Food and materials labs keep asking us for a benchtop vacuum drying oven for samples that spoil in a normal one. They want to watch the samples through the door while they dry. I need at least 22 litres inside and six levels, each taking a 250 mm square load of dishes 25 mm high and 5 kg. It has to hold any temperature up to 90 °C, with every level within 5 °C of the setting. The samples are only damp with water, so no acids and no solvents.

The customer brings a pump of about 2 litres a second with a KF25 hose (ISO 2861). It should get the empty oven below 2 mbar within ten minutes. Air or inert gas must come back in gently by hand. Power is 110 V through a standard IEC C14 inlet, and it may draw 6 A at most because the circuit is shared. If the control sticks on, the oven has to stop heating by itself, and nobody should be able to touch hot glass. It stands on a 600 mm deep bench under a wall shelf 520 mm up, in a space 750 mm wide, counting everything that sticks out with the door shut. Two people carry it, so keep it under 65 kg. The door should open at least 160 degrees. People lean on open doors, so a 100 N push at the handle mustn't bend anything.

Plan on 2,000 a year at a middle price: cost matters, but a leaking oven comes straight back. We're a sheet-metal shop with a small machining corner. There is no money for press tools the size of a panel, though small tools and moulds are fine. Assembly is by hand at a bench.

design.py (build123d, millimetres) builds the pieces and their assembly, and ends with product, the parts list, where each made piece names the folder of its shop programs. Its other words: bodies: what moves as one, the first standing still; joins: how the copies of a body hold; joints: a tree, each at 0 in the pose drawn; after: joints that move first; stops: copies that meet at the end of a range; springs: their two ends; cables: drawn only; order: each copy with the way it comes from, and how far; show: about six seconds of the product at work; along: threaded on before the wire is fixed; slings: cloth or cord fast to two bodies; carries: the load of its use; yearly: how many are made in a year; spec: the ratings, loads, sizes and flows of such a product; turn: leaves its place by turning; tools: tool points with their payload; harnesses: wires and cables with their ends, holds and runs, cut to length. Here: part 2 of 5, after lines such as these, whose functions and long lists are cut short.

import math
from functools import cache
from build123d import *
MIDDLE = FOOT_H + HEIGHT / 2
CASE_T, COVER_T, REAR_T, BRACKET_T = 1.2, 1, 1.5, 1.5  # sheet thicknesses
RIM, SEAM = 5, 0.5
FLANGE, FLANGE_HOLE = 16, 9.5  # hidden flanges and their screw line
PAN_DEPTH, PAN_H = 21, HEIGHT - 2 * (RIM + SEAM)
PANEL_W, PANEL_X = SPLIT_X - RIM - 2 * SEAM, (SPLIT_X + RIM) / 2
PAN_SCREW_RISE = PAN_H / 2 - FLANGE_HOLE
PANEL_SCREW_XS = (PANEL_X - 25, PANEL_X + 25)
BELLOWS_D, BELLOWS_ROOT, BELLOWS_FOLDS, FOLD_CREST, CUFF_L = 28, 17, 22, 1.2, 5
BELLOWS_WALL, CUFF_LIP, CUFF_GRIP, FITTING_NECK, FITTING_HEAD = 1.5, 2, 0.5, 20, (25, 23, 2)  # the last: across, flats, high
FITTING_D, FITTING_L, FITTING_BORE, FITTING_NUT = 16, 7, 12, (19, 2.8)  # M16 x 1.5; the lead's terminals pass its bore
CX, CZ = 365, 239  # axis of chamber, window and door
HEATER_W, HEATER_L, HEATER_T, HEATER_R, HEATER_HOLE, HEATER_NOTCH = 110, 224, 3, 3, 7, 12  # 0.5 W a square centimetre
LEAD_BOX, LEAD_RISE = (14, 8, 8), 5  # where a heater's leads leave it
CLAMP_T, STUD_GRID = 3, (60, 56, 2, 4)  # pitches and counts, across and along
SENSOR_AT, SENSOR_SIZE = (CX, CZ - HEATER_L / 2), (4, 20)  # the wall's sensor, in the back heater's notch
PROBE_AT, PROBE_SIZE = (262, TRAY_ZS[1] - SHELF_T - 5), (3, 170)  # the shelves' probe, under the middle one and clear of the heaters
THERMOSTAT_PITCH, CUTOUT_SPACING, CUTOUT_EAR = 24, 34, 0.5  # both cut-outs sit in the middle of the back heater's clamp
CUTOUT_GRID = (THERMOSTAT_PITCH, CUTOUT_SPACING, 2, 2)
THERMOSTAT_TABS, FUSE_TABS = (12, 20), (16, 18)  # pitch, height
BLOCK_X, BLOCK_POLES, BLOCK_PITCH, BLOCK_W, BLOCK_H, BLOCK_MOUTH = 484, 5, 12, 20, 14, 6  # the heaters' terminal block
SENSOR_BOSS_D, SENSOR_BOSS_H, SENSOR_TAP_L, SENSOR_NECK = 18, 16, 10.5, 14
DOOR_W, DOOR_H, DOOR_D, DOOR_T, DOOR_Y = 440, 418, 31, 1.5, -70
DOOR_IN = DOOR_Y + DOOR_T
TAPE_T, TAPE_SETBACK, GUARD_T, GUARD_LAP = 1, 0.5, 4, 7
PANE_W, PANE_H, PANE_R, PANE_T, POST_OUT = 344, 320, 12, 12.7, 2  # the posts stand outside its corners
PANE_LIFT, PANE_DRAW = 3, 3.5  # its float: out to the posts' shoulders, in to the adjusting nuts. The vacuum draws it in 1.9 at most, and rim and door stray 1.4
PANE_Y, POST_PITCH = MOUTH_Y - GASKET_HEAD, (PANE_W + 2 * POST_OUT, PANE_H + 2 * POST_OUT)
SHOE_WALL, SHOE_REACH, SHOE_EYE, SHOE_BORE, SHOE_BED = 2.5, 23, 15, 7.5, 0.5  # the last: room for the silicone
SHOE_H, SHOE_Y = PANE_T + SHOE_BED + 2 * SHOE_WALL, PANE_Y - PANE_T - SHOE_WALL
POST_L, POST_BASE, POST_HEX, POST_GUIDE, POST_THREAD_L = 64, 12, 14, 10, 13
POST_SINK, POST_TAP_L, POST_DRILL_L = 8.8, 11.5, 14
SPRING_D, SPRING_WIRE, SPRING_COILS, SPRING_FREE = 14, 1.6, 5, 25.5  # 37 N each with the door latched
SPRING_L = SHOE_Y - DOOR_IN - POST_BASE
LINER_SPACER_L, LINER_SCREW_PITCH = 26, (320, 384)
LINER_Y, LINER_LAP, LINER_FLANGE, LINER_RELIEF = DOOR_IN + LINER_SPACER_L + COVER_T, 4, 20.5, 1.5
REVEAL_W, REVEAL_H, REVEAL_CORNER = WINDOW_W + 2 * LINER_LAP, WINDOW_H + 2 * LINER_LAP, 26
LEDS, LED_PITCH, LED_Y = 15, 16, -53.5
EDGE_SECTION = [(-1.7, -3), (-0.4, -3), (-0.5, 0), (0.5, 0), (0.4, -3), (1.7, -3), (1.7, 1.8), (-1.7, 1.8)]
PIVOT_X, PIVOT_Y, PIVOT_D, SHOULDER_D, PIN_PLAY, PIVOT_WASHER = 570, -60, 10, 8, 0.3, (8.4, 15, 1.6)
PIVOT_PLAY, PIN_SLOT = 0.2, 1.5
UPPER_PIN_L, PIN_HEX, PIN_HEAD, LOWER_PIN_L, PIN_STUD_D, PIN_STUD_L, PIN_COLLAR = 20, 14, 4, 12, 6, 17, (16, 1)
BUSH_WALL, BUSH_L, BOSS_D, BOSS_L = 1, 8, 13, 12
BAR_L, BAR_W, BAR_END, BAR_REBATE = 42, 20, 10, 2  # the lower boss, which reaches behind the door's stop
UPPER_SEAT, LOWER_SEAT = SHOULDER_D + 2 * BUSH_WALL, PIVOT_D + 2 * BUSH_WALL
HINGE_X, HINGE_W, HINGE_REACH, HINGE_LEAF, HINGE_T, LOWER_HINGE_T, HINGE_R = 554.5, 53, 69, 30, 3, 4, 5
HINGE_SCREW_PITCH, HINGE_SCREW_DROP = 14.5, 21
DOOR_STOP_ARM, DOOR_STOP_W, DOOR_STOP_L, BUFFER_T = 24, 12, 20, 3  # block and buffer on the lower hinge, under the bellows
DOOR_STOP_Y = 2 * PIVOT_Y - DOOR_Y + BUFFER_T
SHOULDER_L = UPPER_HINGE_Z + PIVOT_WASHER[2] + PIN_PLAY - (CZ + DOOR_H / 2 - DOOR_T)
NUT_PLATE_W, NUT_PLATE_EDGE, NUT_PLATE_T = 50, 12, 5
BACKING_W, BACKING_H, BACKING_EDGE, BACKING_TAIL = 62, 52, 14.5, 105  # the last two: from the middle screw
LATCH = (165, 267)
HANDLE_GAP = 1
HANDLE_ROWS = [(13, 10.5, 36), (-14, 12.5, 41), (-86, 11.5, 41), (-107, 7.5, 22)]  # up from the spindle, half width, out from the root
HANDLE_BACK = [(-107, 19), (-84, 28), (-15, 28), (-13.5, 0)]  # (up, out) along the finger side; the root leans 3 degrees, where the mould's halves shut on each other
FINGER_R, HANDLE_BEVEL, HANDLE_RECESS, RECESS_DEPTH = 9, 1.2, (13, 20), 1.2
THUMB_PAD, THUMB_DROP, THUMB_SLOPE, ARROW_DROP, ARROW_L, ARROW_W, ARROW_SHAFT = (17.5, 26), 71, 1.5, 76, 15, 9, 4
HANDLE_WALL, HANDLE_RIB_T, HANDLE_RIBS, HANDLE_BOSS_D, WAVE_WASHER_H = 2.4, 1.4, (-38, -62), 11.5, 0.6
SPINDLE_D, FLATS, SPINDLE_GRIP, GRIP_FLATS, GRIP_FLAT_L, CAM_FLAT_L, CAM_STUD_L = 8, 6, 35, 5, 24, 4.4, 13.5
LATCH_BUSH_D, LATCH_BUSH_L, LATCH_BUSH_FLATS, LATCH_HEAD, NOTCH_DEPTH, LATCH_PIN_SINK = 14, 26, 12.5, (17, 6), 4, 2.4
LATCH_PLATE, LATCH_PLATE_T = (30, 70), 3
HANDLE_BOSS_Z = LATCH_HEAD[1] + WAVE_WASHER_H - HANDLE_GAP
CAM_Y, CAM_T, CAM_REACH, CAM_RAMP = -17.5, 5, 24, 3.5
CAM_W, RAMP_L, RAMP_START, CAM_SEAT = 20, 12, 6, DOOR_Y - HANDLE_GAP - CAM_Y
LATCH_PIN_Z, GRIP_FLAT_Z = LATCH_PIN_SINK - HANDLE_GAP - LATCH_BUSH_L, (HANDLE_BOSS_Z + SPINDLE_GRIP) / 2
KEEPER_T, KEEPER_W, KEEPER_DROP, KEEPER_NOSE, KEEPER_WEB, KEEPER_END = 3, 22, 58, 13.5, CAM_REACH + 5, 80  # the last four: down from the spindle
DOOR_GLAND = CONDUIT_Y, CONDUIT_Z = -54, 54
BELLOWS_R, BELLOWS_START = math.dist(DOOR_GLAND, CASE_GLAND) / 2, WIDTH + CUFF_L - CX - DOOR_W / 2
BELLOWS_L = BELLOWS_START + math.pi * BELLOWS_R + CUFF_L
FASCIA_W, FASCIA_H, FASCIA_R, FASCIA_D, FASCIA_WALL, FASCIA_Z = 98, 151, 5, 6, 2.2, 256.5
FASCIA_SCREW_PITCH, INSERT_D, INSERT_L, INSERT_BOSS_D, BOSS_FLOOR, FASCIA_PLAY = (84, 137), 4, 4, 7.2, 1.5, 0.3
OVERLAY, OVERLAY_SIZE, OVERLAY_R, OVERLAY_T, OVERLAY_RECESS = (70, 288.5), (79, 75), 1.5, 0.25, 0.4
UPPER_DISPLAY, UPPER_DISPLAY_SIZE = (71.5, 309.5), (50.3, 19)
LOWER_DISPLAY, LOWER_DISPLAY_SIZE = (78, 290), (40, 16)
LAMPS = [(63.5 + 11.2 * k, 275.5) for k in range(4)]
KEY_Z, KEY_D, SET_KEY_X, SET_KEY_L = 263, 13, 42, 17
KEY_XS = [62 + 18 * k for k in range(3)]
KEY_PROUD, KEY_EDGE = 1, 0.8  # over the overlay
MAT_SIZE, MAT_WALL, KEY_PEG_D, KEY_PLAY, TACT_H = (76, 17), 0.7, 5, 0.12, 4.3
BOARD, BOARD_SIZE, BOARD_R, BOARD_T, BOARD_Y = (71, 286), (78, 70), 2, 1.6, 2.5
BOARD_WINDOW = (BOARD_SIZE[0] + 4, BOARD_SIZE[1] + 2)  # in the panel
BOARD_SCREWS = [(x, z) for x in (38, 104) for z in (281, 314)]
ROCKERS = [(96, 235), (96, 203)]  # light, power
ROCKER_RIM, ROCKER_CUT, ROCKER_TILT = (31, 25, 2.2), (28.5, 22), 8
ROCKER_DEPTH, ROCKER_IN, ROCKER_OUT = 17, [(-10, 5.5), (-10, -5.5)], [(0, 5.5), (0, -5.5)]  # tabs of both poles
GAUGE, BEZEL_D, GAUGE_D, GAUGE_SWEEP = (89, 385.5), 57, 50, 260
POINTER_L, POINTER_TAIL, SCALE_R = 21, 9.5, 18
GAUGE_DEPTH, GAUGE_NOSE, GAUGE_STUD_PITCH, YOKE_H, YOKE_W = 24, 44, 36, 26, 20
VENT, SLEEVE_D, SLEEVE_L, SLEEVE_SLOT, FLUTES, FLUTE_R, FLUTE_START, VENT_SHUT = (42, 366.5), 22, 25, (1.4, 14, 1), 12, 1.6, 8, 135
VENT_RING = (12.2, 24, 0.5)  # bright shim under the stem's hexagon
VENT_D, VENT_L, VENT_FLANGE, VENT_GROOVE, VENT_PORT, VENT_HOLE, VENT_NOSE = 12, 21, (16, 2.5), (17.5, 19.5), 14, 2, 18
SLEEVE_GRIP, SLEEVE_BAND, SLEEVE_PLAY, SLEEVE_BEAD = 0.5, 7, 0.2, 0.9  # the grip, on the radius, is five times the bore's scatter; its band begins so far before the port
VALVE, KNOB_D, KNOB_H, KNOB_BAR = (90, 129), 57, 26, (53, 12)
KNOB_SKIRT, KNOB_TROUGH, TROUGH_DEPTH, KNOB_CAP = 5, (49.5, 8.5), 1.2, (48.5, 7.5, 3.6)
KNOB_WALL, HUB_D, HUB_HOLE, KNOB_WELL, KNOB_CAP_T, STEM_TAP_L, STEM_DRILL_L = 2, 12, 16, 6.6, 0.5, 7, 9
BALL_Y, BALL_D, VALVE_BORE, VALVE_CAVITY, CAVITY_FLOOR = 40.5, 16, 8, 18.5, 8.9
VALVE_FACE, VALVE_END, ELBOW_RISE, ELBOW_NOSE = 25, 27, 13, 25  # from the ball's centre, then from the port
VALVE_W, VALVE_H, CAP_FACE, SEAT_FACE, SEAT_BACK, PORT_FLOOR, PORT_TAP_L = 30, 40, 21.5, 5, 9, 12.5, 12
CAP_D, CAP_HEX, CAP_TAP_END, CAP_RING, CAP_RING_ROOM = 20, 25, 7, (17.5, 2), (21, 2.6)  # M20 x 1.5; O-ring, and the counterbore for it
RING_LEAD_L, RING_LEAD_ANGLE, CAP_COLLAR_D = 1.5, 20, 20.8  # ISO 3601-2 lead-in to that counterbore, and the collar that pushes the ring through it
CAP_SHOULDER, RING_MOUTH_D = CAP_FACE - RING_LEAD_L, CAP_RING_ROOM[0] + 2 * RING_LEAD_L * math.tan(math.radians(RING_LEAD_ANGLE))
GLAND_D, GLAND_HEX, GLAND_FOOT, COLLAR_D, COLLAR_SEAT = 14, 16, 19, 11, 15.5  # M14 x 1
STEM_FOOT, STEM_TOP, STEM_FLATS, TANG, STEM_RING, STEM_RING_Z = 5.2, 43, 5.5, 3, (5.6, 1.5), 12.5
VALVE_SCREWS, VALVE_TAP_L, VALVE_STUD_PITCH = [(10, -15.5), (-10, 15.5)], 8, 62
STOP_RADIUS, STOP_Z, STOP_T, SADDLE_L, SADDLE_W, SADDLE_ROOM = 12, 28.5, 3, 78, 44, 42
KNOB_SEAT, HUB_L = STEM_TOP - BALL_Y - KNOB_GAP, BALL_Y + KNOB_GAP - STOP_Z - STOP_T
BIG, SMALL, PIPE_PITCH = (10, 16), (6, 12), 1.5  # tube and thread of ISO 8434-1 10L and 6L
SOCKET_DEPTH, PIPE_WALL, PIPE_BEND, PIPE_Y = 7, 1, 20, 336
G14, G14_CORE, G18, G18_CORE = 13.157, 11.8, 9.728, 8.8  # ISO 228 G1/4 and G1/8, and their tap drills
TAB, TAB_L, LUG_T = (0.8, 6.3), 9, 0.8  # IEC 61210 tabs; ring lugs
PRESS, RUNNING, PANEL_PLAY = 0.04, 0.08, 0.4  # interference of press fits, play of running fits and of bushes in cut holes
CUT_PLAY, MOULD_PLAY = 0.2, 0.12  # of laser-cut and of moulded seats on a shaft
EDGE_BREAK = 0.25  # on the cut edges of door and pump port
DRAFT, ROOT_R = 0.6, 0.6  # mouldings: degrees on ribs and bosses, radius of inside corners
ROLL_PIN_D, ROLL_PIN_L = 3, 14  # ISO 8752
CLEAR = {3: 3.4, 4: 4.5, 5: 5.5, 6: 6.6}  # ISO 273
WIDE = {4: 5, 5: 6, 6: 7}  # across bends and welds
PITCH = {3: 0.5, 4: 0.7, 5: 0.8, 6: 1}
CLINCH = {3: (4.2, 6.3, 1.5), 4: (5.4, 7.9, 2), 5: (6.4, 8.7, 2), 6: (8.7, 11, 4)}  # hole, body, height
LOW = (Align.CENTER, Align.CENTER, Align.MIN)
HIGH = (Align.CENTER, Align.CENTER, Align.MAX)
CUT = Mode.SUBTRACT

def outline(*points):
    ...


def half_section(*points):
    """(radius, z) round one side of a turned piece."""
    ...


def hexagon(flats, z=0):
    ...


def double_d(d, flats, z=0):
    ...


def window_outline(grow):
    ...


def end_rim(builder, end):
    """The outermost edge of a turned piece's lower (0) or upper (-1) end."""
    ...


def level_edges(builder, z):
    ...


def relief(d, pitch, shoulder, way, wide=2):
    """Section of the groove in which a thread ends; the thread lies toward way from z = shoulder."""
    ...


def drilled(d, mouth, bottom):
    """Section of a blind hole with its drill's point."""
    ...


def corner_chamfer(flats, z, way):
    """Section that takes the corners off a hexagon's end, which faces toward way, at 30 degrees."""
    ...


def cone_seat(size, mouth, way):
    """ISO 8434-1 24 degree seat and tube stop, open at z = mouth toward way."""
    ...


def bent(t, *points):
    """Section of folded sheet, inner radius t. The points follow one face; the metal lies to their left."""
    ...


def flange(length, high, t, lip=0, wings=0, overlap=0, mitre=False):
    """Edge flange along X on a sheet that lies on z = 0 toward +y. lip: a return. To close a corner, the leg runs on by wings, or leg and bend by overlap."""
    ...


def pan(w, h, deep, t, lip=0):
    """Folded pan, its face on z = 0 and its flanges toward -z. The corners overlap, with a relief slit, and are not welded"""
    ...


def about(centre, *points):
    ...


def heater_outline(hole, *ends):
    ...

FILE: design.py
def make_heater():
    """Mica plate heater in a steel sheath, of one thickness up to its holes. The leads leave toward +y."""
    with BuildPart() as heater:
        extrude(heater_outline(HEATER_HOLE, -1), HEATER_T)
        with Locations((0, HEATER_L / 2)):
            Box(*LEAD_BOX, align=(Align.CENTER, Align.MAX, Align.MIN))
    return heater.part


def make_heater_clamp():
    """Aluminium plate that presses the whole heater on the wall and evens out its heat"""
    with BuildPart() as clamp:
        extrude(heater_outline(WIDE[4], -1, 1), CLAMP_T)
        with GridLocations(*CUTOUT_GRID):
            Hole(1.5)  # the back one takes the cut-outs' clinch studs
    return clamp.part


def make_heater_block():
    """Steatite terminal block; each pole has a mouth and a screw at both ends."""
    with BuildPart() as block:
        Box(BLOCK_POLES * BLOCK_PITCH - 2, BLOCK_W, BLOCK_H, align=LOW)
        fillet(block.edges().filter_by(Axis.Z), 2)
        with GridLocations(BLOCK_PITCH, 0, BLOCK_POLES, 1):
            with Locations((0, 0, BLOCK_MOUTH)):
                Cylinder(1.75, BLOCK_W, rotation=(90, 0, 0), mode=CUT)
            with Locations((0, 0, BLOCK_H)), GridLocations(0, BLOCK_W / 2, 1, 2):
                Hole(2.5, 3)
        with GridLocations((BLOCK_POLES - 2) * BLOCK_PITCH, 0, 2, 1):
            Hole(CLEAR[3] / 2)
            Cylinder(2.5, 1.5, align=LOW, mode=CUT)
    return block.part


def cutout_bracket():
    with BuildPart() as bracket:
        with BuildSketch():
            SlotOverall(THERMOSTAT_PITCH + 8, 8)
            with GridLocations(THERMOSTAT_PITCH, 0, 2, 1):
                SlotOverall(4.2, CLEAR[3], mode=CUT)
        extrude(amount=CUTOUT_EAR)
    return bracket.part


def make_thermostat():
    """Half-inch snap disc in a ceramic body, with its bracket, two 6.3 tabs and the reset button between them."""
    with BuildPart() as stat:
        add(cutout_bracket())
        Cylinder(8.1, 1.5, align=LOW)
        Cylinder(7.5, 11, align=LOW)
        Cylinder(1.5, 13, align=LOW)  # reset button
        with GridLocations(0, THERMOSTAT_TABS[0], 1, 2):
            Box(*reversed(TAB), THERMOSTAT_TABS[1], align=LOW)
    return stat.part


def make_thermal_link():
    """One-shot link in a ceramic holder with two fixing lugs and two 6.3 tabs."""
    with BuildPart() as link:
        add(cutout_bracket())
        Box(9, 24, 9, align=LOW)
        with GridLocations(0, FUSE_TABS[0], 1, 2):
            Box(*reversed(TAB), FUSE_TABS[1], align=LOW)
    return link.part


def pt100(d, length):
    with BuildPart() as sensor:
        Cylinder(d / 2, length, align=HIGH)
        Cylinder(G18 / 2, 9, align=HIGH)
        extrude(hexagon(14), 6)
        Cylinder(3, SENSOR_NECK, align=LOW)
    return sensor.part


def make_sensor():
    """Its tip ends in the boss, where it reads the heated wall, which the controller keeps under 135 C."""
    return pt100(*SENSOR_SIZE)


def make_shelf_probe():
    """Its tip lies at half the chamber's depth, just under the middle shelf. This is the temperature that is shown and set."""
    return pt100(*PROBE_SIZE)


# ---- Door
def latch_hole():
    return double_d(LATCH_BUSH_D + PANEL_PLAY, LATCH_BUSH_FLATS + PANEL_PLAY)


def door_blank():
    with BuildPart() as door:
        add(pan(DOOR_W, DOOR_H, DOOR_D, DOOR_T))
        extrude(window_outline(0), -DOOR_T, mode=CUT)
        with BuildSketch():
            with Locations(*about((CX, CZ), LATCH)):
                add(latch_hole())
        extrude(amount=-DOOR_T, mode=CUT)
        with Locations((PIVOT_X - CX, 0, DOOR_Y - PIVOT_Y)):
            Cylinder((SHOULDER_D + PANEL_PLAY) / 2, DOOR_H, rotation=(90, 0, 0), mode=CUT)
        with Locations((DOOR_W / 2, CONDUIT_Z - CZ, DOOR_Y - CONDUIT_Y)):
            Cylinder((FITTING_D + PANEL_PLAY) / 2, 2 * DOOR_T, rotation=(0, 90, 0), mode=CUT)
    return door.part


def make_door_pan():
    with BuildPart() as door:
        add(door_blank())
        with Locations((PIVOT_X - CX, -DOOR_H / 2, DOOR_Y - PIVOT_Y)):
            Cylinder((LOWER_SEAT + PANEL_PLAY) / 2, 4 * DOOR_T, rotation=(90, 0, 0), mode=CUT)
        window = door.faces().sort_by(Axis.Z)[-1].inner_wires().sort_by(SortBy.LENGTH)[-1]
        corners = door.edges().filter_by(Axis.Z).group_by(Axis.X)
        chamfer([*window.edges(), *level_edges(door, -DOOR_D), *corners[0], *corners[-1]], EDGE_BREAK)
    return door.part


def make_latch_plate():
    """Spot-welded inside the pan, where it takes the pull on the handle"""
    with BuildPart() as plate:
        with BuildSketch():
            RectangleRounded(*LATCH_PLATE, LATCH_PLATE_T)
            add(latch_hole(), mode=CUT)
        extrude(amount=LATCH_PLATE_T)
    return plate.part


def make_door_liner():
    """Closes the pan; four flanges line the window, carry the lights and back the guard pane."""
    t, wide, high = COVER_T, REVEAL_W - 2 * REVEAL_CORNER, REVEAL_H - 2 * REVEAL_CORNER
    with BuildPart() as liner:
        with BuildSketch():
            RectangleRounded(DOOR_W - 2 * (DOOR_T + SEAM), DOOR_H - 2 * (DOOR_T + SEAM), 2)
            add(window_outline(LINER_LAP), mode=CUT)
            Rectangle(REVEAL_W + 5 * t, high + 2 * LINER_RELIEF, mode=CUT)
            Rectangle(wide + 2 * LINER_RELIEF, REVEAL_H + 5 * t, mode=CUT)
            with GridLocations(*POST_PITCH, 2, 2):
                Circle(SPRING_D / 2 + 2, mode=CUT)
            with GridLocations(*LINER_SCREW_PITCH, 2, 2):
                Circle(WIDE[4] / 2, mode=CUT)
            with Locations(*about((CX, CZ), LATCH)):
                Circle(SPINDLE_D / 2 + 1, mode=CUT)
        extrude(amount=t)
        with Locations(Location((REVEAL_W / 2, 0, 0), -90), Location((-REVEAL_W / 2, 0, 0), 90)):
            add(flange(high, LINER_FLANGE, t))
        with Locations(Location((0, REVEAL_H / 2, 0), 0), Location((0, -REVEAL_H / 2, 0), 180)):
            add(flange(wide, LINER_FLANGE, t))
    return liner.part


def make_glazing_tape():
    with BuildPart() as tape:
        extrude(window_outline(GUARD_LAP), TAPE_T)
        extrude(window_outline(TAPE_SETBACK), TAPE_T, mode=CUT)
    return tape.part


def make_guard_pane():
    with BuildPart() as pane:
        extrude(window_outline(GUARD_LAP), GUARD_T)
    return pane.part


def make_edge_strip():
    """Silicone U on the liner's flange, squeezed 0.3 against the guard pane"""
    with BuildPart() as strip:
        extrude(Plane.XZ * outline(*EDGE_SECTION), LEDS * LED_PITCH / 2, both=True)
    return strip.part


def make_light_strip():
    with BuildPart() as strip:
        Box(10, LEDS * LED_PITCH, 0.6, align=LOW)
        with GridLocations(0, LED_PITCH, 1, LEDS):
            Box(5, 5, 2.2, align=LOW)
    return strip.part


def make_sealing_pane():
    with BuildPart() as pane:
        with BuildSketch():
            RectangleRounded(PANE_W, PANE_H, PANE_R)
        extrude(amount=PANE_T)
    return pane.part


def pane_corner(grow):
    """The pane's corner as seen from its post, the diagonal along +y."""
    with BuildSketch() as corner:
        with Locations(Location((0, (POST_OUT - grow) * math.sqrt(2), 0), 45)):
            RectangleRounded(3 * SHOE_REACH, 3 * SHOE_REACH, PANE_R, align=Align.MIN)
    return corner.sketch


def shoe_pocket():
    low, high, flare = SHOE_WALL, SHOE_H - SHOE_WALL, 2 * SHOE_REACH * math.tan(math.radians(DRAFT))
    with BuildPart() as pocket:
        extrude(pane_corner(SHOE_BED), SHOE_H)
        extrude(Plane.YZ * outline((0, low), (2 * SHOE_REACH, low - flare), (2 * SHOE_REACH, high + flare), (0, high)), 2 * SHOE_REACH, both=True, mode=Mode.INTERSECT)
    return pocket.part


def make_pane_shoe():
    """Takes a corner of the undrilled pane, bedded in silicone. Its eye slides on the post, wide enough for the pane to tilt."""
    with BuildPart() as shoe:
        with BuildSketch() as shape:
            add(pane_corner(SHOE_BED + SHOE_WALL))
            Rectangle(4 * SHOE_REACH, 2 * SHOE_REACH, mode=Mode.INTERSECT)
            Circle(SHOE_EYE / 2)
            fillet(shape.vertices().sort_by_distance((0, SHOE_EYE / 2, 0))[:2], 1)
        extrude(amount=SHOE_H, taper=DRAFT)
        add(shoe_pocket(), mode=CUT)
        with BuildSketch():
            Circle(SHOE_BORE / 2)
        extrude(amount=SHOE_H, taper=DRAFT, mode=CUT)
    return shoe.part


def make_pane_post():
    """Screws on an M5 stud."""
    with BuildPart() as post:
        extrude(hexagon(POST_HEX), POST_BASE)
        Cylinder(POST_GUIDE / 2, POST_BASE + SPRING_L - PANE_LIFT, align=LOW)
        chamfer(end_rim(post, -1), 0.3)
        Cylinder(3, POST_L, align=LOW)
        chamfer(end_rim(post, -1), 0.7)
        revolve(drilled(4.2, 0, POST_DRILL_L), Axis.Z, mode=CUT)
        Cylinder(2.5, POST_TAP_L, align=LOW, mode=CUT)
        Cone(POST_SINK / 2, 0, POST_SINK / 2, align=LOW, mode=CUT)  # countersink over the stud's flange
    return post.part


def make_pane_spring():
    return ring(SPRING_D - 2 * SPRING_WIRE, SPRING_D, SPRING_L)


def hinge(way, pivot_d, t=HINGE_T):
    """Angle plate, its outer face on z = 0 and its leaf toward way."""
    with BuildPart() as part:
        path = [(-HINGE_REACH, 0), (0, 0), (0, way * HINGE_LEAF)]
        extrude(Plane.YZ * bent(t, *path[::way]), HINGE_W / 2, both=True)
        fillet(part.edges().filter_by(Axis.Z).group_by(Axis.Y)[0], HINGE_R)
        with Locations((PIVOT_X - HINGE_X, PIVOT_Y)):
            Hole(pivot_d / 2)
        with BuildSketch(Plane.XZ):
            with Locations((0, way * HINGE_SCREW_DROP)), GridLocations(HINGE_SCREW_PITCH, 0, 3, 1):
                Circle(WIDE[5] / 2)
        extrude(amount=t, mode=CUT)
    return part.part


def make_upper_hinge():
    return hinge(-1, UPPER_SEAT)


def make_lower_hinge():
    """Its ear carries the door's stop"""
    edge, outer = HINGE_W / 2, PIVOT_X - HINGE_X + DOOR_STOP_ARM + DOOR_STOP_W / 2
    with BuildPart() as part:
        add(hinge(1, PIN_STUD_D + CUT_PLAY, LOWER_HINGE_T))
        ear = [(edge, DOOR_STOP_Y - DOOR_STOP_W), (outer, DOOR_STOP_Y - BUFFER_T), (outer, DOOR_STOP_Y + DOOR_STOP_L + BUFFER_T), (edge, -3 * LOWER_HINGE_T)]
        extrude(outline(*ear), LOWER_HINGE_T)
        fillet(part.edges().filter_by(Axis.Z).group_by(Axis.X)[-1], BUFFER_T)
    return part.part


def make_door_stop():
    """Square bar, welded on the lower hinge's ear"""
    with BuildPart() as stop:
        Box(DOOR_STOP_W, DOOR_STOP_W, DOOR_STOP_L, align=HIGH)
    return stop.part


def make_door_buffer():
    """95 Shore A. At 180 degrees it meets the door's face, where the lower boss backs the sheet."""
    with BuildPart() as buffer:
        with BuildSketch():
            RectangleRounded(DOOR_STOP_W, DOOR_STOP_W, ROOT_R)
        extrude(amount=BUFFER_T)
    return buffer.part


def tapped_plate(*corners):
    """Welded behind the front plate."""
    with BuildPart() as plate:
        with BuildSketch() as sketch:
            Polygon(*corners, align=None)
            fillet(sketch.vertices(), 2)
            with GridLocations(HINGE_SCREW_PITCH, 0, 3, 1):
                Circle(2.5, mode=CUT)  # M5
        extrude(amount=NUT_PLATE_T)
    return plate.part


def make_nut_plate():
    a, b = NUT_PLATE_W / 2, NUT_PLATE_EDGE
    return tapped_plate((-a, -b), (a, -b), (a, b), (-a, b))


def make_hinge_backing():
    """Spreads the door's weight over the front plate's corner; its tail takes the stop's moment along the flange."""
    a, inner = BACKING_W / 2, BACKING_EDGE - BACKING_H
    return tapped_plate((-a, inner), (a, inner), (a, BACKING_EDGE), (-BACKING_TAIL, BACKING_EDGE), (-BACKING_TAIL, 0))


def make_upper_pin():
    """Shoulder bolt, M6 into the door; it turns in the upper hinge's bush."""
    with BuildPart() as pin:
        extrude(hexagon(PIN_HEX), PIN_HEAD)
        revolve(corner_chamfer(PIN_HEX, PIN_HEAD, 1), Axis.Z, mode=CUT)
        Cylinder((SHOULDER_D - PIVOT_PLAY) / 2, SHOULDER_L, align=HIGH)
        Cylinder(3, UPPER_PIN_L, align=HIGH)
        chamfer(end_rim(pin, 0), 0.7)
        revolve(relief(6, PITCH[6], -SHOULDER_L, -1), Axis.Z, mode=CUT)
    return pin.part


def lower_pin_blank():
    with BuildPart() as pin:
        Cylinder(PIN_COLLAR[0] / 2, PIN_COLLAR[1], align=LOW)
        Cylinder((PIVOT_D - PIVOT_PLAY) / 2, LOWER_PIN_L, align=LOW)
        Cylinder(PIN_STUD_D / 2, PIN_STUD_L, align=HIGH)
        chamfer([end_rim(pin, 0), end_rim(pin, -1)], 0.7)
    return pin.part


def make_lower_pin():
    """Its collar stands on the hinge plate and carries the door. A screwdriver in its slot holds it while the M6 nuts go on."""
    with BuildPart() as pin:
        add(lower_pin_blank())
        with Locations((0, 0, LOWER_PIN_L)):
            Box(PIVOT_D, PIN_SLOT, PIN_SLOT, align=HIGH, mode=CUT)
    return pin.part


def make_upper_boss():
    """Welded inside the door's flange"""
    with BuildPart() as boss:
        Cylinder(BOSS_D / 2, BOSS_L, align=LOW)
        chamfer(end_rim(boss, -1), 0.5)
        Hole(3)  # M6
    return boss.part


def make_lower_boss():
    """Flat bar, welded into the corner of the door's face and flange."""
    with BuildPart() as boss:
        with Locations((BAR_END - BAR_L, DOOR_IN - PIVOT_Y)):
            Box(BAR_L, BAR_W, BOSS_L, align=Align.MIN)
            Box(BAR_L, BAR_REBATE, BAR_REBATE, align=Align.MIN, mode=CUT)
        Hole(LOWER_SEAT / 2)
    return boss.part


def flanged_bush(bore, length):
    with BuildPart() as bush:
        Cylinder(bore / 2 + 3 * BUSH_WALL, BUSH_WALL, align=LOW)
        Cylinder((bore + PRESS) / 2 + BUSH_WALL, length, align=HIGH)
        chamfer(end_rim(bush, 0), 0.3)
        Hole(bore / 2)
    return bush.part


def make_upper_bush():
    return flanged_bush(SHOULDER_D, HINGE_T)


def make_lower_bush():
    return flanged_bush(PIVOT_D, BUSH_L)


def handle_loft(wall):
    """The handle before its finger side is cut; with a wall, the room inside it."""
    sections = []
    for up, half, out in HANDLE_ROWS:
        half, out = half - wall, out - wall
        brow = half - math.tan(math.radians(1)) * (out - HANDLE_BEVEL)
        side = [(half, 0), (brow, out)] if wall else [(half, 0), (brow, out - HANDLE_BEVEL), (brow - HANDLE_BEVEL, out)]
        sections.append(Plane.XZ.offset(-up) * outline(*side, *[(-x, z) for x, z in reversed(side)]))
    with BuildPart() as body:
        loft(sections, ruled=True)
    return body.part


def handle_brow():
    """The sloping face of the handle's head, and its slope."""
    (top, _, low), (knee, _, high) = HANDLE_ROWS[:2]
    slope = math.degrees(math.atan2(high - low, top - knee))
    return Plane(Location((0, (top + knee) / 2, (low + high) / 2), (-slope, 0, 0))), slope


def handle_core():
    """The pockets between the cross ribs, round the spindle's boss, on which the wave washer bears"""
    (top, _, _), (_, half, high), _, (tip, _, _) = HANDLE_ROWS
    root, lean = HANDLE_BACK[-1][0], high * math.tan(math.radians(DRAFT))
    walls = [top - HANDLE_WALL, root + 1.6, root - 0.6, *[up + s * (HANDLE_RIB_T - lean) / 2 for up in HANDLE_RIBS for s in (1, -1)], tip + HANDLE_WALL]
    with BuildPart() as core:
        for upper, lower in zip(walls[::2], walls[1::2]):
            extrude(Plane.YZ * outline((lower, 0), (upper, 0), (upper - lean, high), (lower + lean, high)), half, both=True)
        add(handle_loft(HANDLE_WALL), mode=Mode.INTERSECT)
        split(bisect_by=handle_brow()[0].offset(-RECESS_DEPTH - HANDLE_WALL), keep=Keep.BOTTOM)
        fillet(core.edges().filter_by_position(Axis.Z, 1, high), ROOT_R)
        with BuildSketch(Plane.XY.offset(HANDLE_BOSS_Z)):
            Circle(HANDLE_BOSS_D / 2)
        extrude(amount=high, taper=-DRAFT, mode=CUT)
        with BuildSketch(Plane.XY.offset(HANDLE_BOSS_Z + HANDLE_GAP)):
            Rectangle(HANDLE_RIB_T, 2 * top)
        extrude(amount=high, taper=-DRAFT, mode=CUT)
    return core.part


def make_handle():
    """Origin: on the spindle, in the root's plane. Cored from behind."""
    (top, _, _), (_, half, high), _, (tip, _, _) = HANDLE_ROWS
    brow, slope = handle_brow()
    barb = [(-ARROW_L / 2, 0), ((ARROW_W - ARROW_L) / 2, -ARROW_W / 2), ((ARROW_W - ARROW_L) / 2, -ARROW_SHAFT / 2), (ARROW_L / 2, -ARROW_SHAFT / 2)]
    with BuildPart() as handle:
        add(handle_loft(0))
        with BuildSketch(Plane.YZ) as profile:
            add(outline(*HANDLE_BACK, (top, 0), (top - 0.5, high + 4), (tip + 0.5, high + 4)))
            fillet(profile.vertices().sort_by_distance((*HANDLE_BACK[2], 0))[0], FINGER_R)
        extrude(amount=2 * half, both=True, mode=Mode.INTERSECT)
        fillet(handle.faces().sort_by(Axis.Y)[-1].edges().sort_by(Axis.Z)[1:], HANDLE_BEVEL)
        add(handle_core(), mode=CUT)
        with BuildSketch(brow.offset(-RECESS_DEPTH)):
            RectangleRounded(*HANDLE_RECESS, ROOT_R)
        extrude(amount=2 * RECESS_DEPTH, taper=-slope - 3, mode=CUT)
        with BuildSketch(Plane(Location((0, THUMB_PAD[1] / 2 - THUMB_DROP, high), (THUMB_SLOPE, 0, 0)))):
            RectangleRounded(*THUMB_PAD, HANDLE_BEVEL, align=(Align.CENTER, Align.MAX))
        extrude(amount=RECESS_DEPTH, taper=-10, mode=CUT)
        extrude(Pos(0, -ARROW_DROP, high) * outline(*barb, *[(x, -y) for x, y in barb[:0:-1]]), -RECESS_DEPTH)
        add(make_latch_spindle(), mode=CUT)
    return handle.part


def make_latch_spindle():
    """Origin: as the handle's, which is moulded round its two flats. Two more drive the cam, under an M5 nut."""
    with BuildPart() as spindle:
        with Locations((0, 0, CAM_SEAT)):
            Cylinder((SPINDLE_D - RUNNING) / 2, SPINDLE_GRIP - CAM_SEAT, align=LOW)
            Cylinder(2.5, CAM_STUD_L, align=HIGH)
        chamfer([end_rim(spindle, 0), end_rim(spindle, -1)], 0.6)
        extrude(double_d(SPINDLE_D - RUNNING, FLATS, CAM_SEAT), -CAM_FLAT_L)
        with Locations((0, 0, GRIP_FLAT_Z)), GridLocations(0, GRIP_FLATS + 2, 1, 2):
            Box(SPINDLE_D, 2, GRIP_FLAT_L, mode=CUT)
        with Locations((0, 0, LATCH_PIN_Z)):
            Cylinder(ROLL_PIN_D / 2, SPINDLE_D, rotation=(90, 0, 0), mode=CUT)
    return spindle.part


def make_latch_bush():
    """M14 x 1 outside, with two flats that key it in the door."""
    corner = (LATCH_BUSH_D - ROLL_PIN_D) / 2
    with BuildPart() as bush:
        Cylinder(LATCH_HEAD[0] / 2, LATCH_HEAD[1], align=LOW)
        Cylinder(LATCH_BUSH_D / 2, LATCH_BUSH_L, align=HIGH)
        chamfer(end_rim(bush, 0), 0.7)
        Hole(SPINDLE_D / 2)
        with GridLocations(0, LATCH_BUSH_FLATS + 2, 1, 2):
            Box(LATCH_BUSH_D, 2, LATCH_BUSH_L, align=HIGH, mode=CUT)
        with BuildSketch(Plane.XY.offset(-LATCH_BUSH_L)):
            with Locations((corner, -corner), (-corner, corner)):
                Rectangle(LATCH_BUSH_D, LATCH_BUSH_D)
        extrude(amount=NOTCH_DEPTH, mode=CUT)
    return bush.part


def cam_blank():
    with BuildPart() as blank:
        with BuildSketch() as shape:
            with Locations((0, -CAM_REACH / 2)):
                Rectangle(CAM_W, CAM_REACH)
            fillet(shape.vertices().group_by(Axis.Y)[0], 5)
            Circle(CAM_W / 2)
            add(double_d(SPINDLE_D + CUT_PLAY, FLATS + CUT_PLAY), mode=CUT)
        extrude(amount=-CAM_T)
    return blank.part


def make_latch_cam():
    """The face that bears on the keeper lies on z = 0."""
    edge = -CAM_W / 2
    with BuildPart() as cam:
        add(cam_blank())
        extrude(Plane.XZ.offset(RAMP_START) * outline((edge, 0), (edge + RAMP_L, 0), (edge, -CAM_RAMP)), CAM_REACH, dir=(0, -1, 0), mode=CUT)
    return cam.part


def make_keeper():
    """Z bracket on the front plate. Origin: under the spindle."""
    with BuildPart() as keeper:
        extrude(Plane.YZ * bent(KEEPER_T, (-KEEPER_END, 0), (-KEEPER_WEB, 0), (-KEEPER_WEB, -CAM_Y), (-KEEPER_NOSE, -CAM_Y)), KEEPER_W / 2, both=True)
        fillet([edge for end in (0, -1) for edge in keeper.edges().filter_by(Axis.Z).group_by(Axis.Y)[end]], KEEPER_T)
        with Locations((0, -KEEPER_DROP)), GridLocations(0, HINGE_SCREW_PITCH, 1, 3):
            Hole(WIDE[5] / 2)
    return keeper.part


def make_bellows_fitting():
    """The bellows' lip is stretched over its head and seats on its neck. The lead slides in its rounded bore."""
    across, flats, high = FITTING_HEAD
    with BuildPart() as fitting:
        Cylinder(FITTING_NECK / 2, CUFF_LIP, align=LOW)
        extrude(double_d(across, flats, CUFF_LIP), high)
        Cylinder(FITTING_D / 2, FITTING_L, align=HIGH)
        Hole(FITTING_BORE / 2)
        for end, radius in ((-1, 3), (0, 1)):
            fillet([edge for edge in fitting.edges().group_by(Axis.Z)[end] if edge.is_closed and edge.radius < FITTING_D / 2], radius)
    return fitting.part


def bellows_ring(s, d):
    """The section s along the loop, which leaves the door along x, turns half round, and comes back to the case."""
    turned = min(max((s - BELLOWS_START) / BELLOWS_R, 0), math.pi)
    place = Pos(BELLOWS_START, BELLOWS_R) * Rot(0, 0, math.degrees(turned)) * Pos(s - BELLOWS_START - turned * BELLOWS_R, -BELLOWS_R)
    return place * Face(Wire.make_circle(d / 2, Plane.YZ))


def make_door_bellows():
    """Soft rubber with deep V folds, and a lipped cuff at each end; drawn as it lies with the door shut. Origin: on the door's edge.
    With the door at 180 degrees its longer side needs 250 of the 290 that the folds open to."""
    pitch = (BELLOWS_L - 2 * CUFF_L + FOLD_CREST) / BELLOWS_FOLDS
    flank = (pitch - FOLD_CREST) / 2
    folds = [(CUFF_L + k * pitch + step * flank, d) for k in range(BELLOWS_FOLDS) for step, d in enumerate((BELLOWS_D, BELLOWS_ROOT, BELLOWS_D))]
    with BuildPart() as bellows:
        for wall, lip, mode in ((0, 0, Mode.ADD), (BELLOWS_WALL, CUFF_LIP, CUT)):
            loft([bellows_ring(s, d - 2 * wall) for s, d in [(lip, BELLOWS_D), *folds, (BELLOWS_L - lip, BELLOWS_D)]], ruled=True, mode=mode)
        for s in (0, BELLOWS_L):
            extrude(bellows_ring(s, FITTING_NECK - 2 * CUFF_GRIP), CUFF_L, both=True, mode=CUT)
    return bellows.part

# ---- Controls
def make_control_panel():
    centre = (PANEL_X, MIDDLE)
    with BuildPart() as panel:
        add(pan(PANEL_W, PAN_H, PAN_DEPTH, CASE_T, FLANGE))
        with BuildSketch():
            for place, d in ((GAUGE, GAUGE_D + 1), (VENT, SMALL[1] + PANEL_PLAY), (VALVE, HUB_HOLE)):
                with Locations(*about(centre, place)):
                    Circle(d / 2)
            with Locations(*about(centre, BOARD)):
                RectangleRounded(*BOARD_WINDOW, 3)
            with Locations(*about(centre, (ROCKERS[1][0], ROCKERS[1][1] - ROCKER_CUT[1] / 2 - 1))):
                RectangleRounded(ROCKER_RIM[0], BOARD[1] - ROCKERS[1][1], 2, align=(Align.CENTER, Align.MIN))
            with Locations((0, FASCIA_Z - MIDDLE)), GridLocations(*FASCIA_SCREW_PITCH, 2, 2):
                Circle(CLEAR[3] / 2)
        extrude(amount=-CASE_T, mode=CUT)
        with BuildSketch(Plane.XY.offset(-PAN_DEPTH)):
            with Locations(*[(x - PANEL_X, s * PAN_SCREW_RISE) for x in PANEL_SCREW_XS for s in (-1, 1)]):
                Circle(CLINCH[4][0] / 2)
        extrude(amount=CASE_T, mode=CUT)
    return panel.part


def key_outlines(grow, z):
    with BuildSketch(Plane.XY.offset(z)) as keys:
        with Locations((SET_KEY_X - PANEL_X, 0)):
            SlotOverall(SET_KEY_L + 2 * grow, KEY_D + 2 * grow)
        with Locations(*[(x - PANEL_X, 0) for x in KEY_XS]):
            Circle(KEY_D / 2 + grow)
    return keys.sketch


def make_fascia():
    centre, inner, floor = (PANEL_X, FASCIA_Z), FASCIA_D - FASCIA_WALL, FASCIA_D - BOSS_FLOOR
    with BuildPart() as fascia:
        with BuildSketch():
            RectangleRounded(FASCIA_W, FASCIA_H, FASCIA_R)
        extrude(amount=FASCIA_D, taper=2)
        fillet(fascia.edges().group_by(Axis.Z)[-1], FASCIA_WALL + ROOT_R)
        with BuildSketch():
            RectangleRounded(FASCIA_W - 2 * FASCIA_WALL, FASCIA_H - 2 * FASCIA_WALL, FASCIA_R - FASCIA_WALL)
        extrude(amount=inner, taper=2, mode=CUT)
        bosses = [*GridLocations(*FASCIA_SCREW_PITCH, 2, 2), *[Pos(x, y, -BOARD_Y) for x, y in about(centre, *BOARD_SCREWS)]]
        fillet(level_edges(fascia, inner), ROOT_R)
        for boss in bosses:
            with Locations(boss):
                Cone(INSERT_BOSS_D / 2, INSERT_BOSS_D / 2 + 0.06, inner - boss.position.Z, align=LOW)
                Cone(INSERT_D / 2, INSERT_D / 2 - 0.07, floor - boss.position.Z, align=LOW, mode=CUT)  # heat-set insert
        fillet([edge for z in (inner, floor) for edge in level_edges(fascia, z) if edge.is_closed], ROOT_R / 2)
        with BuildSketch(Plane.XY.offset(FASCIA_D)):
            with Locations(*about(centre, OVERLAY)):
                RectangleRounded(*[side + 2 * SEAM for side in OVERLAY_SIZE], OVERLAY_R)
        extrude(amount=-OVERLAY_RECESS, taper=30, mode=CUT)
        fillet(level_edges(fascia, FASCIA_D - OVERLAY_RECESS), ROOT_R)
        with BuildSketch(Plane.XY.offset(inner)):
            for place, (w, h) in ((UPPER_DISPLAY, UPPER_DISPLAY_SIZE), (LOWER_DISPLAY, LOWER_DISPLAY_SIZE)):
                with Locations(*about(centre, place)):
                    RectangleRounded(w + 2 * FASCIA_PLAY, h + 2 * FASCIA_PLAY, ROOT_R)
            with Locations(*about(centre, *LAMPS)):
                Circle(1.5 + FASCIA_PLAY)
            with Locations(*about(centre, *ROCKERS)):
                RectangleRounded(*ROCKER_CUT, 0.5)
            with Locations((0, KEY_Z - FASCIA_Z)):
                add(key_outlines(FASCIA_PLAY, 0))
        extrude(amount=FASCIA_WALL, mode=CUT)
    return fascia.part


def make_overlay():
    """Self-adhesive film that seals displays and lamps; the keys stand through it."""
    with BuildPart() as film:
        with BuildSketch():
            RectangleRounded(*OVERLAY_SIZE, OVERLAY_R)
            with Locations(*about(OVERLAY, (PANEL_X, KEY_Z))):
                add(key_outlines(SEAM, 0), mode=CUT)
        extrude(amount=OVERLAY_T)
    return film.part


def make_keypad():
    """Silicone mat, held by its rim between fascia and board. The peg under each key just clears its tact switch, which clicks at about 3.3 N and 0.6 of travel."""
    top = FASCIA_D - FASCIA_WALL
    with BuildPart() as keypad:
        with BuildSketch(Plane.XY.offset(-BOARD_Y)):
            with Locations((BOARD[0] - PANEL_X - 1, 0)):
                RectangleRounded(*MAT_SIZE, 3)
        extrude(amount=top + BOARD_Y)
        offset(amount=-MAT_WALL, openings=keypad.faces().sort_by(Axis.Z)[0])
        extrude(key_outlines(0, top), FASCIA_WALL - OVERLAY_RECESS + OVERLAY_T + KEY_PROUD)
        fillet(keypad.edges().group_by(Axis.Z)[-1], KEY_EDGE)
        with Locations(*[(x - PANEL_X, 0, top - MAT_WALL) for x in (SET_KEY_X, *KEY_XS)]):
            Cylinder(KEY_PEG_D / 2, BOARD_Y + top - MAT_WALL - TACT_H - KEY_PLAY, align=HIGH)
    return keypad.part


def make_controller_board():
    with BuildPart() as board:
        with BuildSketch():
            RectangleRounded(*BOARD_SIZE, BOARD_R)
            with Locations(*about(BOARD, *BOARD_SCREWS)):
                Circle(1.6, mode=CUT)
        extrude(amount=BOARD_T)
    return board.part


def segments(size):
    """Four seven-segment figures and their points."""
    w, h, bar = size[0] * 0.14, size[1] * 0.34, size[1] * 0.075
    with BuildSketch(Plane.XY.offset(8)) as bars:
        with GridLocations(size[0] / 4, 0, 4, 1):
            with GridLocations(0, h, 1, 3):
                Rectangle(w - bar - 0.4, bar)
            with GridLocations(w, h, 2, 2):
                Rectangle(bar, h - 0.6)
            with Locations((w / 2 + 1.2 * bar, -h)):
                Circle(bar / 2)
    return bars.sketch


def make_display(size):
    with BuildPart() as display:
        Box(*size, 8, align=LOW)
        extrude(segments(size), -0.5, mode=CUT)
    return display.part


def make_digits(size):
    with BuildPart() as digits:
        extrude(segments(size), -0.5)
    return digits.part


def make_lamp():
    """3 mm LED on its spacer."""
    with BuildPart() as lamp:
        Cylinder(1.5, 7.8, align=LOW)
        fillet(lamp.edges().group_by(Axis.Z)[-1], 1.4)
        Cylinder(1.9, 3.6, align=LOW)
    return lamp.part


def make_rocker_housing():
    end = ROCKER_CUT[0] / 2
    with BuildPart() as housing:
        Box(*ROCKER_RIM, align=LOW)
        fillet(housing.edges().filter_by(Axis.Z), 1)
        chamfer(housing.edges().group_by(Axis.Z)[-1], 0.5)
        Box(ROCKER_CUT[0] - 0.3, ROCKER_CUT[1] - 0.3, ROCKER_DEPTH, align=HIGH)
        for s in (-1, 1):  # snap wedges
            extrude(Plane.XZ * outline((s * (end - 0.2), -FASCIA_WALL), (s * (end + 0.6), -FASCIA_WALL), (s * (end - 0.2), -11)), 5, both=True)
        with Locations((0, 0, -5.5)):
            Box(22.4, 18.4, 10, align=LOW, mode=CUT)
        with Locations((0, 0, ROCKER_RIM[2] / 2)):
            Cylinder(0.65, 20.2, rotation=(90, 0, 0), mode=CUT)
        with Locations((0, 0, -ROCKER_DEPTH)), Locations(*ROCKER_IN, *ROCKER_OUT):
            Box(*TAB, TAB_L, align=HIGH)
    return housing.part


def make_rocker():
    """Level, about its pivot."""
    with BuildPart() as rocker:
        with BuildSketch(Plane.XZ):
            Circle(11)
            add(outline((0, 1.6), (-11, 3.2), (-11, -2), (11, -2), (11, 3.2)), mode=Mode.INTERSECT)
        extrude(amount=9, both=True)
        Cylinder(0.6, 20, rotation=(90, 0, 0))
    return rocker.part


def make_gauge_case():
    """Chromed case and bezel, with a 6L compression stem and two clamp studs."""
    r, b = GAUGE_D / 2, BEZEL_D / 2
    with BuildPart() as case:
        revolve(half_section((0, -GAUGE_DEPTH), (r, -GAUGE_DEPTH), (r, 0), (b, 0), (b, 2), (b - 1, 4.3), (b - 3, 5.5), (r - 0.5, 5.5), (r - 1.8, 4.5), (r - 1, 4.5), (r - 1, 0), (0, 0)), Axis.Z)
        Cylinder(SMALL[1] / 2, GAUGE_NOSE, align=HIGH)
        revolve(cone_seat(SMALL, -GAUGE_NOSE, -1), Axis.Z, mode=CUT)
        with Locations((0, 0, -GAUGE_DEPTH)):
            Cylinder(1.5, GAUGE_NOSE, align=HIGH, mode=CUT)
            with GridLocations(GAUGE_STUD_PITCH, 0, 2, 1):
                Cylinder(2, 15, align=HIGH)
    return case.part


def make_gauge_dial():
    with BuildPart() as dial:
        Cylinder(GAUGE_D / 2 - 1, 1, align=LOW)
        with BuildSketch(Plane.XY.offset(1)):
            for count, length, wide in ((31, 2, 0.3), (7, 4, 0.7)):
                with PolarLocations(SCALE_R + length / 2, count, 90 - GAUGE_SWEEP / 2, GAUGE_SWEEP, endpoint=True):
                    Rectangle(length, wide)
        extrude(amount=-0.4, mode=CUT)
        Cylinder(0.75, 2.6, align=LOW)  # the pointer's arbor
        with Locations((0, -15)), GridLocations(9, 0, 2, 1):
            Cylinder(1.7, 1.5, align=LOW)  # dial screws
    return dial.part


def make_gauge_pointer():
    with BuildPart() as pointer:
        with BuildSketch():
            add(outline((-1.1, -POINTER_TAIL), (1.1, -POINTER_TAIL), (0.25, POINTER_L), (-0.25, POINTER_L)))
            with Locations((0, -POINTER_TAIL)):
                Circle(1.8)  # counterweight
            Circle(3)
            Circle(0.8, mode=CUT)
        extrude(amount=0.6)
    return pointer.part


def make_gauge_window():
    with BuildPart() as window:
        Cylinder(GAUGE_D / 2 - 1, 1.5, align=LOW)
    return window.part


def make_gauge_clamp():
    """U bracket."""
    half = GAUGE_D / 2 + 4
    with BuildPart() as clamp:
        extrude(Plane.XZ * bent(BRACKET_T, (half, 0), (half, YOKE_H), (-half, YOKE_H), (-half, 0)), YOKE_W / 2, both=True)
        Hole(SMALL[1] / 2 + 0.5)
        with GridLocations(GAUGE_STUD_PITCH, 0, 2, 1):
            Hole(CLEAR[4] / 2)
    return clamp.part


def make_vent_stem():
    """Bulkhead nose with a blind bore and one side port, which a spanner on the hexagon holds up"""
    r, (a, b) = VENT_D / 2, VENT_GROOVE
    with BuildPart() as stem:
        extrude(hexagon(VENT_FLANGE[0], VENT_RING[2]), VENT_FLANGE[1] - VENT_RING[2])
        Cylinder(r, VENT_L, align=LOW)
        Cylinder(SMALL[1] / 2, VENT_NOSE, align=HIGH)
        chamfer([end_rim(stem, 0), end_rim(stem, -1)], 1)
        revolve(half_section((r, a), (r - SLEEVE_BEAD, a), (r - SLEEVE_BEAD, b), (r, b)), Axis.Z, mode=CUT)  # for the sleeve's bead
        revolve(drilled(SMALL[0] - 2 * PIPE_WALL, -VENT_NOSE, VENT_PORT + VENT_HOLE), Axis.Z, mode=CUT)
        revolve(cone_seat(SMALL, -VENT_NOSE, -1), Axis.Z, mode=CUT)
        with Locations((0, 0, VENT_PORT)):
            Cylinder(VENT_HOLE / 2, r, rotation=(-90, 0, 0), align=LOW, mode=CUT)
    return stem.part


def make_vent_sleeve():
    """Fluted rubber cap that snaps into the stem's groove and seals in a band, on vacuum grease; the slot in its end points along its side hole.
    It is drawn free, into the stem, which stretches its bore by 9%."""
    r, (a, b), skirt, floor = SLEEVE_D / 2, VENT_GROOVE, VENT_FLANGE[0] / math.sqrt(3) + 0.3, VENT_FLANGE[1] + 0.3
    free, band, bead, start = VENT_D / 2 + SLEEVE_PLAY, VENT_D / 2 - SLEEVE_GRIP, VENT_D / 2 - SLEEVE_BEAD, VENT_PORT - SLEEVE_BAND
    with BuildPart() as sleeve:
        revolve(half_section((0, SLEEVE_L), (r - 1.5, SLEEVE_L), (r - 0.5, SLEEVE_L - 1), (r, FLUTE_START), (r, VENT_RING[2] + SEAM), (0, VENT_RING[2] + SEAM)), Axis.Z)
        revolve(half_section((0, 0), (skirt, 0), (skirt, floor), (free, floor), (free, start - 2), (band, start), (band, a + 0.2), (bead, a + 0.6), (bead, b - 0.6), (band, b - 0.2),
                             (band, VENT_L + 0.3), (0, VENT_L + 0.3)), Axis.Z, mode=CUT)
        with Locations((0, 0, FLUTE_START)), PolarLocations(r + 0.5, FLUTES, 180 / FLUTES):
            Cylinder(FLUTE_R, SLEEVE_L, align=LOW, mode=CUT)
        with Locations((0, 0, SLEEVE_L)):
            Box(*SLEEVE_SLOT, align=HIGH, mode=CUT)
        with Locations((0, 0, VENT_PORT)):
            Cylinder(VENT_HOLE / 2, r, rotation=(-90, 0, 0), align=LOW, mode=CUT)
    return sleeve.part


def knob_hub():
    """Round below the skirt."""
    with BuildPart() as hub:
        with BuildSketch(Plane.XY.offset(-HUB_L)):
            Circle(HUB_D / 2)
        extrude(amount=HUB_L + KNOB_H - KNOB_WALL, taper=-DRAFT)
        with Locations((0, 0, KNOB_SKIRT - KNOB_WALL / 2)), GridLocations(0, KNOB_BAR[1] - KNOB_WALL + HUB_D, 1, 2):
            Box(HUB_D, HUB_D, KNOB_H, align=LOW, mode=CUT)
    return hub.part


def make_valve_knob():
    """The skirt's edge lies on z = 0. The hub takes the stem's flats; a screw under the cap holds it on."""
    r, w, trough = KNOB_D / 2, KNOB_WALL, TROUGH_DEPTH
    with BuildPart() as knob:
        with BuildSketch(Plane.XZ) as skirt:
            add(outline((0, KNOB_SKIRT), (r - 0.1, KNOB_SKIRT), (r, 0), (r - w, 0), (r - w - 0.1, KNOB_SKIRT - w), (0, KNOB_SKIRT - w)))
            for row, radius in ((1, ROOT_R), (2, 2 * ROOT_R)):
                fillet(skirt.vertices().filter_by_position(Axis.X, 1, r).group_by(Axis.Y)[row - 3], radius)
        revolve(axis=Axis.Z)
        with BuildSketch(Plane.XY.offset(KNOB_SKIRT - w)):
            SlotOverall(*KNOB_BAR)
        extrude(amount=KNOB_H - KNOB_SKIRT + w, taper=1)
        fillet([edge for edge in level_edges(knob, KNOB_SKIRT) if not edge.is_closed], ROOT_R)
        with BuildSketch(Plane.XY.offset(KNOB_H)):
            SlotOverall(*KNOB_TROUGH)
        extrude(amount=-trough, mode=CUT)
        with BuildSketch():
            SlotOverall(KNOB_BAR[0] - 2 * w, KNOB_BAR[1] - 2 * w)
        extrude(amount=KNOB_H - trough - w, taper=1, mode=CUT)
        for z in (KNOB_SKIRT - w, KNOB_H - trough - w, KNOB_H - trough):
            fillet([edge for edge in level_edges(knob, z) if not edge.is_closed], ROOT_R)
        add(knob_hub())
        extrude(double_d(SPINDLE_D - RUNNING + MOULD_PLAY, STEM_FLATS + MOULD_PLAY, KNOB_SEAT), -HUB_L - KNOB_SEAT, taper=-DRAFT, mode=CUT)
        with BuildSketch(Plane.XY.offset(KNOB_SEAT + w)):
            Circle(KNOB_WELL / 2)
        extrude(amount=KNOB_H, taper=-DRAFT, mode=CUT)
        Hole(CLEAR[3] / 2)
    return knob.part


def make_knob_cap():
    """Self-adhesive strip over the screw."""
    with BuildPart() as cap:
        with BuildSketch():
            RectangleRounded(*KNOB_CAP)
        extrude(amount=KNOB_CAP_T)
    return cap.part


def valve_port():
    """Section of the G1/4 port and the bore behind it, in body and cap."""
    end = VALVE_END - PORT_TAP_L
    return half_section((0, 0), (VALVE_BORE / 2, 0), (VALVE_BORE / 2, PORT_FLOOR), (G14_CORE / 2, PORT_FLOOR), (G14_CORE / 2, end), (G14 / 2, end), (G14 / 2, VALVE_END), (0, VALVE_END))


def make_valve_body():
    """Origin of the valve's pieces: the ball's centre."""
    with BuildPart() as body:
        with Locations((0, -VALVE_END, VALVE_FACE)):
            Box(VALVE_W, VALVE_END + CAP_FACE, VALVE_H, align=(Align.CENTER, Align.MIN, Align.MAX))
        with Locations(Plane((0, CAP_FACE, 0), z_dir=(0, 1, 0))):
            CounterBoreHole(VALVE_CAVITY / 2, CAP_D / 2, CAP_FACE - CAP_TAP_END, CAP_FACE + CAVITY_FLOOR)
            CounterSinkHole(CAP_RING_ROOM[0] / 2, RING_MOUTH_D / 2, RING_LEAD_L + CAP_RING_ROOM[1], 2 * RING_LEAD_ANGLE)
        revolve(Rot(90, 0, 0) * valve_port(), Axis.Y, mode=CUT)
        with Locations((0, 0, VALVE_FACE)):
            CounterBoreHole(SPINDLE_D / 2, (GLAND_D - 1) / 2, VALVE_FACE - COLLAR_SEAT, VALVE_FACE)
            Hole(GLAND_D / 2, VALVE_FACE - GLAND_FOOT + 1.5)
            with Locations(*VALVE_SCREWS):
                CounterBoreHole(1.65, 2, VALVE_TAP_L, VALVE_TAP_L + 2.5)  # M4
            with Locations((0, STOP_RADIUS)):
                Hole(ROLL_PIN_D / 2, ROLL_PIN_L / 2)
        with Locations((0, 0, COLLAR_SEAT)):
            Cone(0, SPINDLE_D / 2 + 0.5, SPINDLE_D / 2 + 0.5, align=HIGH, mode=CUT)  # lead-in for the stem's ring
    return body.part


def make_valve_ball():
    """Its bore lies along Z, its slot toward +x. Shut, it floats along the slot onto the pump side's seat."""
    with BuildPart() as ball:
        Sphere(BALL_D / 2)
        Hole(VALVE_BORE / 2)
        with Locations((STEM_FOOT - 0.2, 0, 0)):
            Box(BALL_D / 2, BALL_D, TANG + 0.1, align=(Align.MIN, Align.CENTER, Align.CENTER), mode=CUT)
    return ball.part


def make_valve_seat():
    """Drawn free: screwed home, the cap squeezes the pair 0.2 on the ball."""
    with BuildPart() as seat:
        with Locations((0, 0, SEAT_FACE)):
            Cylinder((VALVE_CAVITY - RUNNING) / 2, SEAT_BACK - SEAT_FACE, align=LOW)
        Sphere(BALL_D / 2 - PRESS, mode=CUT)
        Hole(VALVE_BORE / 2, 2 * SEAT_BACK)
    return seat.part


def make_valve_cap():
    """Its O-ring lies in the thread's relief, ahead of the collar."""
    with BuildPart() as cap:
        extrude(hexagon(CAP_HEX, CAP_FACE), VALVE_END - CAP_FACE)
        revolve(corner_chamfer(CAP_HEX, VALVE_END, 1), Axis.Z, mode=CUT)
        with Locations((0, 0, CAP_FACE)):
            Cylinder(CAP_D / 2, CAP_FACE - SEAT_BACK, align=HIGH)
            Cylinder(CAP_COLLAR_D / 2, RING_LEAD_L, align=HIGH)
        chamfer(end_rim(cap, 0), 1)
        revolve(relief(CAP_D, PIPE_PITCH, CAP_SHOULDER, -1, CAP_RING_ROOM[1]), Axis.Z, mode=CUT)
        revolve(valve_port(), Axis.Z, mode=CUT)
    return cap.part
